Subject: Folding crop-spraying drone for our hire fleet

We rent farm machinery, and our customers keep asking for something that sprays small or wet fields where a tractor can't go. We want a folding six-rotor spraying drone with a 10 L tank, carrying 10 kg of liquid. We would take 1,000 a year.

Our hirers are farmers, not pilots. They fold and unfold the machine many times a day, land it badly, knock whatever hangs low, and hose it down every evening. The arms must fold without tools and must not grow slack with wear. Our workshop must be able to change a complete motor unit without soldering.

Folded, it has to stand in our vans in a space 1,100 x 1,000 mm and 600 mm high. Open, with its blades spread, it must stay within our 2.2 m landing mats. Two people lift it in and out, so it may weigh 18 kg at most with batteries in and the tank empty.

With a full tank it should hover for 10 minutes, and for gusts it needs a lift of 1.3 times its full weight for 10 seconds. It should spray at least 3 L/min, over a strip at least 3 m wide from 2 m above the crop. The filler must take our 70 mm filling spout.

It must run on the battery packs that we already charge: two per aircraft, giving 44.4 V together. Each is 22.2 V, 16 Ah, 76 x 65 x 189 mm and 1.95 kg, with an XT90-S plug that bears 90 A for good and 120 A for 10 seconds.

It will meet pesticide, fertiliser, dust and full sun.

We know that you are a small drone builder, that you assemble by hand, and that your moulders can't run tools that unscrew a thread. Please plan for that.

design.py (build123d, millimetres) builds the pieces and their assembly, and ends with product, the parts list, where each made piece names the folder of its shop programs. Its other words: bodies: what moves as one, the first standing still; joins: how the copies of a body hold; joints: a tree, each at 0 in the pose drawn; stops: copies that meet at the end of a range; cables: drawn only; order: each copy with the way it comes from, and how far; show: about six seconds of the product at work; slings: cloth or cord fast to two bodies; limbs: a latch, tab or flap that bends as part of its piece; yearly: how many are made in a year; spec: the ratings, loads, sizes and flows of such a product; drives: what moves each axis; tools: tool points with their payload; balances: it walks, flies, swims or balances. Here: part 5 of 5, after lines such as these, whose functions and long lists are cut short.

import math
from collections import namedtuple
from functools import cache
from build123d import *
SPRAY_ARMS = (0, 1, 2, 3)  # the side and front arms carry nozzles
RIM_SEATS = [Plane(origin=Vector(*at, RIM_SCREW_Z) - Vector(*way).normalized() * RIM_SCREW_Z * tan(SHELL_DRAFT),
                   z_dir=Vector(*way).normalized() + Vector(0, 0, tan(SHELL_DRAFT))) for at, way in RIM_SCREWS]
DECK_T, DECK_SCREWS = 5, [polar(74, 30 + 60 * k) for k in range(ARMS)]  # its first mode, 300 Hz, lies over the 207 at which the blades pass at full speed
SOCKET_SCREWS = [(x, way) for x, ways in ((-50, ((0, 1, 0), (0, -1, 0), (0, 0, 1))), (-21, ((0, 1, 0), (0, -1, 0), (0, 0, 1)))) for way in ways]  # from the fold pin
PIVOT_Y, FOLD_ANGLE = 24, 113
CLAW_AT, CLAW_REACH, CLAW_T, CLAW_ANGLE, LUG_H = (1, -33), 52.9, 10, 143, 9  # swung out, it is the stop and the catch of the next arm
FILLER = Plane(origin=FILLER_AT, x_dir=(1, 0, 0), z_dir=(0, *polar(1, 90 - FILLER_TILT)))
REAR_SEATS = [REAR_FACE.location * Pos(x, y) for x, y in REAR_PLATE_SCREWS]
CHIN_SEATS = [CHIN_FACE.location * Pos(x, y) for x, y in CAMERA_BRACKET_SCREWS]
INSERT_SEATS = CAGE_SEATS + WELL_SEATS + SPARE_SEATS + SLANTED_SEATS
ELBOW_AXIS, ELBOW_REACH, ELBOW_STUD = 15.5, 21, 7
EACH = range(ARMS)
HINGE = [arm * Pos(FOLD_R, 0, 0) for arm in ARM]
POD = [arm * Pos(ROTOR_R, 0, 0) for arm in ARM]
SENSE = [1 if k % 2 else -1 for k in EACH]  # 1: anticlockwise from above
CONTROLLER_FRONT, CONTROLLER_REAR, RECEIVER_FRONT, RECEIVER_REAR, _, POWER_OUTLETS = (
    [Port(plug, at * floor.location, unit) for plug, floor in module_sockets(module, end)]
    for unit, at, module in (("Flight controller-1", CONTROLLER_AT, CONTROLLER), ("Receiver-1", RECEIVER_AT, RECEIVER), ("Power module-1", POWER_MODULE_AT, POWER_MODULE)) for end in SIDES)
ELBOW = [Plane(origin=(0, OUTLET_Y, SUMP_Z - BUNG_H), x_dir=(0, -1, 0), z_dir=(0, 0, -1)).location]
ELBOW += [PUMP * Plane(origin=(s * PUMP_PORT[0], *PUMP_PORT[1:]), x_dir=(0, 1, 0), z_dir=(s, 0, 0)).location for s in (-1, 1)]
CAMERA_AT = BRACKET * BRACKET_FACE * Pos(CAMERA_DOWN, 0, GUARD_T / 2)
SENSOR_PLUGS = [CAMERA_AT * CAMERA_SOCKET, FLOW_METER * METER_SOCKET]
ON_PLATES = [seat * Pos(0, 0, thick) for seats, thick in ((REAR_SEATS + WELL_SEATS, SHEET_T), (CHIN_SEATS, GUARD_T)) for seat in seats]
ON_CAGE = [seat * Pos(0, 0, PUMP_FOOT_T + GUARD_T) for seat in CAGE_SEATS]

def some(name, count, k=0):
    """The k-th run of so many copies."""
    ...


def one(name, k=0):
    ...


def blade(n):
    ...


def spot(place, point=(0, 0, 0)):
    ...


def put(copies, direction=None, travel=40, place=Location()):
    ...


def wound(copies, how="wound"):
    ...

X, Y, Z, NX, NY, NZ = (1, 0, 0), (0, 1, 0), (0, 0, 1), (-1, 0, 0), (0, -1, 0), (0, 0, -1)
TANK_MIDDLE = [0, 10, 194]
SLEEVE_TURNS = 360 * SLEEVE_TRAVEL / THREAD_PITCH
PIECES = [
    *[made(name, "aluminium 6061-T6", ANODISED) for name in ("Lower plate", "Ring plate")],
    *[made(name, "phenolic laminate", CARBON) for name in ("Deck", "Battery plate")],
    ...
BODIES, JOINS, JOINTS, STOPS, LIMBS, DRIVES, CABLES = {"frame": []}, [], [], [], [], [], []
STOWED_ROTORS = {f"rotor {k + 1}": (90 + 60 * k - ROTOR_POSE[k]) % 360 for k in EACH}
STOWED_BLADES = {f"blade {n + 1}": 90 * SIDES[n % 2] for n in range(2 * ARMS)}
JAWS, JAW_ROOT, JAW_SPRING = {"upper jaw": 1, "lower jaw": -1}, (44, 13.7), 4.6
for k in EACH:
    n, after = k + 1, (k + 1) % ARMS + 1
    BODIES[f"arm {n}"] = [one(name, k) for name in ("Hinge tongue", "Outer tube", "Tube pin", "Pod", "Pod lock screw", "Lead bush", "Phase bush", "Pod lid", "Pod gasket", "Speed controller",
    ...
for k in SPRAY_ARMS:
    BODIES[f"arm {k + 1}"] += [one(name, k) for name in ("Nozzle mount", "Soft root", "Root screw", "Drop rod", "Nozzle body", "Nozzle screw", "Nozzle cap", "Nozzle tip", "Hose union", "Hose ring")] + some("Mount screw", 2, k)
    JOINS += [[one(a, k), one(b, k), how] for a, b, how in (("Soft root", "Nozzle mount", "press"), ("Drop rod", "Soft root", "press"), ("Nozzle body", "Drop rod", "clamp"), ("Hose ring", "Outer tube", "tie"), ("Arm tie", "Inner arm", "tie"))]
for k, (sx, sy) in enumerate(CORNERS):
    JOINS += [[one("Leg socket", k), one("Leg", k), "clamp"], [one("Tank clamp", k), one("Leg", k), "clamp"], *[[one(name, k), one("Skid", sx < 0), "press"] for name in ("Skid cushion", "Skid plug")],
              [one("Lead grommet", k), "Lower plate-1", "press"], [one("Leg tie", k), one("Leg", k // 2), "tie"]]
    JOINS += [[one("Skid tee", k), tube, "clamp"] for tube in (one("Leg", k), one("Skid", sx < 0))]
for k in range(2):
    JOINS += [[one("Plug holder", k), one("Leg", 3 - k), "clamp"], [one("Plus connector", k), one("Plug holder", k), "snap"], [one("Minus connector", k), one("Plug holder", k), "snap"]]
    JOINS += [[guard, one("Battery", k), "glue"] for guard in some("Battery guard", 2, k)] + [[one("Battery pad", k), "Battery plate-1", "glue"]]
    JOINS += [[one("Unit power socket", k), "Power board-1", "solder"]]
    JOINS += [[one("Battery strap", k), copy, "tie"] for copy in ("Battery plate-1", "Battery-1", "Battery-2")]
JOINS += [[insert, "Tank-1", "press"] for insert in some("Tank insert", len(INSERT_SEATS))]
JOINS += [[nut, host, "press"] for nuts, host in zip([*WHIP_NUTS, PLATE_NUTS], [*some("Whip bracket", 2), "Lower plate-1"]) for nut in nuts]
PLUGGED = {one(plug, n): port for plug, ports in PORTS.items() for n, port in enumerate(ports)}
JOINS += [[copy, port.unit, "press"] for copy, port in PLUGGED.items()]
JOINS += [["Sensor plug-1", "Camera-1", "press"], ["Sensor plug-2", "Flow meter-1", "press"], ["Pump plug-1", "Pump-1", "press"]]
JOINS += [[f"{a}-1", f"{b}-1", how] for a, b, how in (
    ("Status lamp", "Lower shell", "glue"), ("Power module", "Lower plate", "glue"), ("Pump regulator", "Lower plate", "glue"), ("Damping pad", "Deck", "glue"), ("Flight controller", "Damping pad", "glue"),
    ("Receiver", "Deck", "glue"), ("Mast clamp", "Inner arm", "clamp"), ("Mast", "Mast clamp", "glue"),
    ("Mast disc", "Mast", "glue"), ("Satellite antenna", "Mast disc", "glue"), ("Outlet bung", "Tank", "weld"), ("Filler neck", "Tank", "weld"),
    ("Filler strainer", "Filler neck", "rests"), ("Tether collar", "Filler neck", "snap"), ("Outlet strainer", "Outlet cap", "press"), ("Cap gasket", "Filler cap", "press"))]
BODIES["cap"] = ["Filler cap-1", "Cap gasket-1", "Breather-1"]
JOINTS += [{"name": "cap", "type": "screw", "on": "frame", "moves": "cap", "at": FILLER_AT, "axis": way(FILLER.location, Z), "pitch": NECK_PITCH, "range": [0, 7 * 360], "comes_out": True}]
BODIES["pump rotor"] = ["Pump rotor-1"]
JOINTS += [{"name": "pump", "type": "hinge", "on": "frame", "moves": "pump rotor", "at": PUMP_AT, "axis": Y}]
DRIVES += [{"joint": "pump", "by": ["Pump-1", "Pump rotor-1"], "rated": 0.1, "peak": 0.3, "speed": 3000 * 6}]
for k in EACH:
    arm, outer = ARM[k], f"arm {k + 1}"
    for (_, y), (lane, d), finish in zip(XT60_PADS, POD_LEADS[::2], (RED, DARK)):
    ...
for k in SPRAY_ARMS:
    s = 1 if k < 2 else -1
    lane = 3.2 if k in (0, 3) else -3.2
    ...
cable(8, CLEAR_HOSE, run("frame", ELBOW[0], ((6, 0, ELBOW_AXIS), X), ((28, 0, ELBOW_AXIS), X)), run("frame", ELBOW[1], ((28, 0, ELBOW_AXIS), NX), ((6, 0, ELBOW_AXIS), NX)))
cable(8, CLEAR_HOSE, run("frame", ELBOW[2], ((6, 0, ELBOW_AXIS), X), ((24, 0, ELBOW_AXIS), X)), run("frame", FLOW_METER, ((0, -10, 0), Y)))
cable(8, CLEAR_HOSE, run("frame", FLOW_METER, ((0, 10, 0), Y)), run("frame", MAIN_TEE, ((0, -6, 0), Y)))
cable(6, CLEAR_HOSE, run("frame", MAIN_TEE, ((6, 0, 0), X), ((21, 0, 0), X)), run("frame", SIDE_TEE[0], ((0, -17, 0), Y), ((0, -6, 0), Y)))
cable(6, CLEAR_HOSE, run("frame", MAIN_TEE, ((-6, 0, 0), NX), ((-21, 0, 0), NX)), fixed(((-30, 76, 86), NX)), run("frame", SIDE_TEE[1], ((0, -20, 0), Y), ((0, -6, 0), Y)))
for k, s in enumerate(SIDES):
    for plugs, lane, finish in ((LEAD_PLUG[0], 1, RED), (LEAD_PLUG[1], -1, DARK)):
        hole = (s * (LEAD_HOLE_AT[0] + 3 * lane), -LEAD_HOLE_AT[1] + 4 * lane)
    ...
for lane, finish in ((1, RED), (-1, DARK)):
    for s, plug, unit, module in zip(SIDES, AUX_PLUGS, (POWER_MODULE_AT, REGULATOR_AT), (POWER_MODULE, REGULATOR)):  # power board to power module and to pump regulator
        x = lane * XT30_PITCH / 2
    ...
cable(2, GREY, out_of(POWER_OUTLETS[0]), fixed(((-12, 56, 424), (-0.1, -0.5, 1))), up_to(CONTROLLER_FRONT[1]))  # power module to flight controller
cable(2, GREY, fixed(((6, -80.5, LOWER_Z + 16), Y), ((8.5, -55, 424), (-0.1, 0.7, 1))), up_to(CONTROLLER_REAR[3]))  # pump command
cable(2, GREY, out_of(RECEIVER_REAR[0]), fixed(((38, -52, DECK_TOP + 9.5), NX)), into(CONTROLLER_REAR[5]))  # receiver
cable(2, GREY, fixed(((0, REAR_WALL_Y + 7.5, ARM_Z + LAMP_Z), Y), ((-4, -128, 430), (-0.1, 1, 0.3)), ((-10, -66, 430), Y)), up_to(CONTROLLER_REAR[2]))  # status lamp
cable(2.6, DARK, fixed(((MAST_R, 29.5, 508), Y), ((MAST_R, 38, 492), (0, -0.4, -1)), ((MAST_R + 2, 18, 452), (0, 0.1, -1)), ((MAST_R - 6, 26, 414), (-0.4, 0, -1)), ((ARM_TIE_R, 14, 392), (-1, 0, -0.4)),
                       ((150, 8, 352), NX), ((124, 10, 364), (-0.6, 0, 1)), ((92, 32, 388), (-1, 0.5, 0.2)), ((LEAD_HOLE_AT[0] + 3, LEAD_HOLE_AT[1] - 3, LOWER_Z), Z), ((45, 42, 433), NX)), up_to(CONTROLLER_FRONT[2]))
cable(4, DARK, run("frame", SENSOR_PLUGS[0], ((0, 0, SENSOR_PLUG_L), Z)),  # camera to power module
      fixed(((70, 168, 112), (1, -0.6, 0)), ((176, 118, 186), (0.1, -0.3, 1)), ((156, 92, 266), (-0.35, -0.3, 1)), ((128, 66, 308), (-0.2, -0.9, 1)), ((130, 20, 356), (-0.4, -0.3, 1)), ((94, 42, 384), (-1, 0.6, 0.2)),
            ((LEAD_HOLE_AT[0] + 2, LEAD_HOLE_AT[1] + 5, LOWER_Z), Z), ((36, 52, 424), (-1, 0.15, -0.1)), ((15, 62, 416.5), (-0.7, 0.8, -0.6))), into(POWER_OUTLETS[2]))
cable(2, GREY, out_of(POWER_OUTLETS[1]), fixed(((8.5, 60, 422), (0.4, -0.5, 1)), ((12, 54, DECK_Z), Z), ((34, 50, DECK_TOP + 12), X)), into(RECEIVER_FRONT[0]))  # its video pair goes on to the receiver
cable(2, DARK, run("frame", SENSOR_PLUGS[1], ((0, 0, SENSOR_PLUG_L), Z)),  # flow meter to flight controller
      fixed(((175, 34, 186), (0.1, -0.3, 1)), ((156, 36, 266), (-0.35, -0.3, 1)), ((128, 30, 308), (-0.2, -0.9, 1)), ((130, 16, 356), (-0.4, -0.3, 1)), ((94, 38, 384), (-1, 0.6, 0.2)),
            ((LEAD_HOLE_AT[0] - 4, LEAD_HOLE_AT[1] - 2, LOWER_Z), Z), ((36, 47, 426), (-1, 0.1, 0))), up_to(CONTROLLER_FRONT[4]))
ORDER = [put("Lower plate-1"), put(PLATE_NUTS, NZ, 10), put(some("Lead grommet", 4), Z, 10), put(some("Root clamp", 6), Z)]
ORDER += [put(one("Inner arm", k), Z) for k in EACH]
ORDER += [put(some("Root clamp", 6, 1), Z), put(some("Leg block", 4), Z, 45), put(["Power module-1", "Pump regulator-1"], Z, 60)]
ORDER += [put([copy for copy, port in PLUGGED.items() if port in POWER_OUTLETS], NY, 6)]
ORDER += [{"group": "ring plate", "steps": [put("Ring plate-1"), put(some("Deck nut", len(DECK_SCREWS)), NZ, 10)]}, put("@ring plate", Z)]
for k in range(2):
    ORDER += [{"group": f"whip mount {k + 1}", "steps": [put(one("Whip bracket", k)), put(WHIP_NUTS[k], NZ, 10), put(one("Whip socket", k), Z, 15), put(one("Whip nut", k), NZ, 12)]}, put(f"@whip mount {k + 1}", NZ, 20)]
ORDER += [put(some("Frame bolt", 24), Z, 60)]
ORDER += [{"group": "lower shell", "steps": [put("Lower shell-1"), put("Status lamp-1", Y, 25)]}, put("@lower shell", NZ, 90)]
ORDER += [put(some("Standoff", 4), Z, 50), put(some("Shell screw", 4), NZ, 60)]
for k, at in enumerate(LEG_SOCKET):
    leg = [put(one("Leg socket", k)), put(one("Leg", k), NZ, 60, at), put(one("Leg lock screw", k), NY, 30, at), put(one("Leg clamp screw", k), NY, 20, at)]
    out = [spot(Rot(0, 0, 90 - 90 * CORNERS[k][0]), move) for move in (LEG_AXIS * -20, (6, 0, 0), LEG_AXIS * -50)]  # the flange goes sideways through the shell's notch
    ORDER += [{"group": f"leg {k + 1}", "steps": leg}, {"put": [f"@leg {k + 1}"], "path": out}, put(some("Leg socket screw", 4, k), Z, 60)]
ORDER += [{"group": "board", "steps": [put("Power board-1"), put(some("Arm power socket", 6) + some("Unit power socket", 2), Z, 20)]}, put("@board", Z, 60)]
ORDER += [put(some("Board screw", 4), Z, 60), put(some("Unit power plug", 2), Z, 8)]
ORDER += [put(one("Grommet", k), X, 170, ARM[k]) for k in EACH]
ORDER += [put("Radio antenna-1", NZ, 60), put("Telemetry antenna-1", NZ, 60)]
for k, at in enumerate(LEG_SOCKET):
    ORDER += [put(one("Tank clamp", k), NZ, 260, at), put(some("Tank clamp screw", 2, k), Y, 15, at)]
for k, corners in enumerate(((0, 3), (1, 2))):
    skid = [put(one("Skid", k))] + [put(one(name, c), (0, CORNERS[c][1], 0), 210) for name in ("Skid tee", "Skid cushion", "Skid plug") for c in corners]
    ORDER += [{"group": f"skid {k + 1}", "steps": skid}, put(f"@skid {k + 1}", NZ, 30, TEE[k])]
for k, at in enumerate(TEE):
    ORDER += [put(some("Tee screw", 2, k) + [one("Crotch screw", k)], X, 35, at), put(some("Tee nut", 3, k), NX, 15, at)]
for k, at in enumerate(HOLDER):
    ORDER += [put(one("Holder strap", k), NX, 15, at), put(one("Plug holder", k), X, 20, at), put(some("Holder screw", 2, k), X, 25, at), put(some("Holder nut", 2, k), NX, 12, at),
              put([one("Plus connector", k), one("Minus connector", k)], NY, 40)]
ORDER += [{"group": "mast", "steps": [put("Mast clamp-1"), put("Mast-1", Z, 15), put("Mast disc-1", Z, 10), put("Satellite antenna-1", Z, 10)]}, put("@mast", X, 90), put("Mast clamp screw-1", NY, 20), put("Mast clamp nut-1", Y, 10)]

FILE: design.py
for k in EACH:
    at, n = HINGE[k], k + 1
    ORDER += [put(one("Hinge socket", k), X, 70, at)] + [put(some("Socket screw", 6, k)[i::3], SOCKET_SCREWS[i][1], 12, at) for i in range(3)]
    ORDER += [put(one("Stow claw", k), NY, 25, at), put(one("Claw pin", k), Z, 50), put(one("Claw nut", k), NZ, 12)]
    ORDER += [{"group": f"outer arm {n}", "steps": [put(one("Hinge tongue", k)), put(one("Outer tube", k), X, 65, at), put(one("Tube pin", k), Y, 12, at)]}, put(f"@outer arm {n}", X, 70, at)]
    ORDER += [put(one("Fold pin", k), Z, 55), put(one("Fold nut", k), NZ, 12), put(one("Lock sleeve", k), X, 340, at)]
    rotor = [put(one("Bell", k)), put(one("Motor shaft", k), Z, 50), put(one("Magnet ring", k), NZ, 40)]
    lamp = [put(one("Lamp lens", k)), put(one("Lamp board", k), NX, 10, at)]
    lid = [put(one("Pod lid", k)), put(one("Pod gasket", k), Z, 10), put(one("Speed controller", k), Z, 15), put(one("Phase socket", k), Z, 15),
           put([one("Phase plug", k), one("Lamp plug", k)], X, 8, at)]  # the lid lies beside the pod, and both plugs hang out on their leads
    ORDER += [{"group": f"power unit {n}", "steps": [
        put(one("Pod", k)), put([one("Upper bearing outer ring", k), one("Upper bearing inner ring", k)], Z, 15), put([one("Lower bearing outer ring", k), one("Lower bearing inner ring", k)], NZ, 30),
        put(one("Lead bush", k), NX, 60, at), put(one("Phase bush", k), Z, 10), put(one("Stator", k), Z, 30), put(one("Preload spring", k), Z, 10), {"group": f"bell {n}", "steps": rotor}, put(f"@bell {n}", Z, 50), put(one("Shaft circlip", k), NZ, 20),
        {"group": f"lamp {n}", "steps": lamp}, put(f"@lamp {n}", X, 15, at), {"group": f"lid {n}", "steps": lid}, put(f"@lid {n}", NZ, 25), put(some("Lid screw", 4, k), NZ, 15)]}]
    ORDER += [put(one("Arm power plug", k), X, 620, at)]  # soldered on the leads once they are through their bush, it goes ahead of them through the arm
    ORDER += [put(f"@power unit {n}", X, 60, at), put(one("Pod lock screw", k), Z, 10), put(some("Pod clamp screw", 4, k), Z, 25)]
tank = [put("Tank-1")] + [put(one("Tank insert", n), Z, 12, seat) for n, seat in enumerate(INSERT_SEATS)]
tray = [put("Battery plate-1"), put(some("Battery pad", 2), Z), wound(some("Battery strap", 2), "threaded")]
outlet = [put("Outlet cap-1"), put("Outlet strainer-1", Z, 20)]
tank += [put(some("Tank sleeve", 4), NZ, 30), put("Outlet bung-1", NZ, 15), {"group": "outlet", "steps": outlet}, put("@outlet", NZ, 35), put("Rear plate-1", Z, 15, REAR_SEATS[0]),
         put(some("Plate washer", 4), Z, 15, REAR_SEATS[0]), put(some("Plate screw", 4), Z, 15, REAR_SEATS[0]),
         {"group": "battery tray", "steps": tray}, put("@battery tray", Z), put(some("Plate washer", 4, 1), Z), put(some("Plate screw", 4, 1), Z)]
camera = [put("Camera bracket-1"), {"group": "camera", "steps": [put("Camera-1"), put(some("Camera lamp", 2), Z, 10, CAMERA_AT)]}, put("@camera", Z, 8, CAMERA_AT), put(some("Camera screw", 2), NZ, 10, CAMERA_AT)]
tank += [{"group": "camera mount", "steps": camera}, put("@camera mount", Z, 20, CHIN_SEATS[0]), put(some("Plate washer", 2, 4), Z, 5, CHIN_SEATS[0]), put(some("Plate screw", 2, 4), Z, 12, CHIN_SEATS[0])]

tank += [put(["Pump-1", "Pump rotor-1"], NZ, 20), put("Pump cage-1", NY, 90), put([one("Plate washer", len(ON_PLATES) + n) for n in range(len(ON_CAGE))], NZ, 10), put(some("Pump screw", 4), NZ, 20)]
tank += [put(one("Elbow", k), Z, 12, at) for k, at in enumerate(ELBOW)]
tank += [put(copy, Z, 50, FILLER.location) for copy in ("Filler neck-1", "Tether collar-1", "Filler strainer-1")]
tank += [{"group": "cap", "steps": [put("Filler cap-1"), put("Cap gasket-1", NZ, 30, FILLER.location)]}, put("@cap", Z, 30, FILLER.location)]
tank += [put("Cap tether-1", Y, 80, FILLER.location), put("Breather-1", Z, 15, FILLER.location), put("Collar screw-1", X, 35), put("Collar nut-1", NX, 12)]
ORDER += [{"group": "tank", "steps": tank}, put("@tank", NZ, 280), put(some("Tank washer", 4), NZ, 10), put(some("Tank bolt", 4), NZ, 50)]
for k in SPRAY_ARMS:
    ORDER += [put(one("Nozzle mount", k), NZ, 20), put(some("Mount screw", 2, k), NZ, 30), put(one("Soft root", k), NZ, 20), put(one("Root screw", k), NY, 25, POD[k]), put(one("Drop rod", k), NZ, 30),
              put([one(name, k) for name in ("Nozzle body", "Nozzle tip", "Nozzle cap")], NZ, 25), put(one("Nozzle screw", k), NY, 12, POD[k]), put(one("Hose union", k), Y, 20, POD[k])]
ORDER += [put(["Flow meter-1", "Main tee-1", *some("Side tee", 2)], NZ)]
ORDER += [put(one("Sensor plug", n), Z, 8, at) for n, at in enumerate(SENSOR_PLUGS)] + [put("Pump plug-1", X, 10)]
ORDER += [wound(some("Hose ring", 4) + some("Arm tie", 4) + some("Leg tie", 4), "tied")]
ORDER += [put("Deck-1", Z), put(some("Deck screw", len(DECK_SCREWS)), Z), put(["Damping pad-1", "Receiver-1"], Z), put("Flight controller-1", Z)]
ORDER += [put(copy, Z, 6, port.at) for copy, port in PLUGGED.items() if port not in POWER_OUTLETS] + [put("Canopy-1", Z, 60)]
ORDER += [put(one("Rim screw", i), Z, 12, seat.location) for i, seat in enumerate(RIM_SEATS)]
for k in EACH:
    washers = some("Blade washer", 4, k)
    ORDER += [put(copies, Z, 25) for copies in (one("Lower strap", k), some("Hub screw", 2, k) + some("Strap post", 2, k) + some("Blade bush", 2, k), some("Blade spring", 2, k), washers[::2], [blade(2 * k), blade(2 * k + 1)],
                                                 washers[1::2], one("Upper strap", k), some("Post screw", 2, k) + some("Blade bolt", 2, k))]
ORDER += [put([one("Battery", k), *some("Battery guard", 2, k)], NY, 280) for k in range(2)]
ORDER += [put(["Battery plug pair-1", *some("Battery plug", 2)], NY, 30), put(some("Balance plug", 2), Z, 20)]

product = {
    "name": "Folding six-rotor crop sprayer, 10 L",
    "yearly": 1000,
    "pieces": {name: entry for piece in PIECES for name, entry in piece.items()},
    "bodies": BODIES,
    "joins": JOINS,
    "joints": JOINTS,
    "stops": STOPS,
    "limbs": LIMBS,
    "slings": [["Cap tether-1", "frame", "cap"]],
    "drives": DRIVES,
    "tools": [{"on": "Tank-1", "at": TANK_MIDDLE, "payload_kg": 10}],
    "balances": True,
    "cables": CABLES,
    "order": ORDER,
    "show": [
        {"move": {**{f"rotor {k + 1}": SENSE[k] * 1440 for k in EACH}, "pump": 1440}, "seconds": 2.5, "steady": True},
        {"move": {f"rotor {k + 1}": SENSE[k] * 1800 + STOWED_ROTORS[f"rotor {k + 1}"] for k in EACH}, "seconds": 0.8},
        {"move": {**STOWED_BLADES, **{f"sleeve {k + 1}": SLEEVE_TURNS for k in EACH}}, "seconds": 1},
        {"move": {**{f"claw {k + 1}": CLAW_ANGLE for k in EACH}, **{limb["name"]: JAW_SPRING for limb in LIMBS}}, "seconds": 0.5},
        {"move": {f"fold {k + 1}": FOLD_ANGLE for k in EACH}, "seconds": 1.8},
        {"move": {limb["name"]: 0 for limb in LIMBS}, "seconds": 0.2}],
    "spec": {"grams": 14500, "volts": 44.4, "watts": 2900,
             # the breather lets air in, so the tank bears only the head of its liquid; the pump lifts it to 3 bar, in bought hoses and fittings
             "loads": [{"in": "Tank-1", "bar": 0.03}],
             "flows": [{"of": "water", "bar": 0.03, "in": TANK_MIDDLE, "out": spot(ELBOW[0], (3, 0, ELBOW_AXIS)), "bore": 5}]},
}
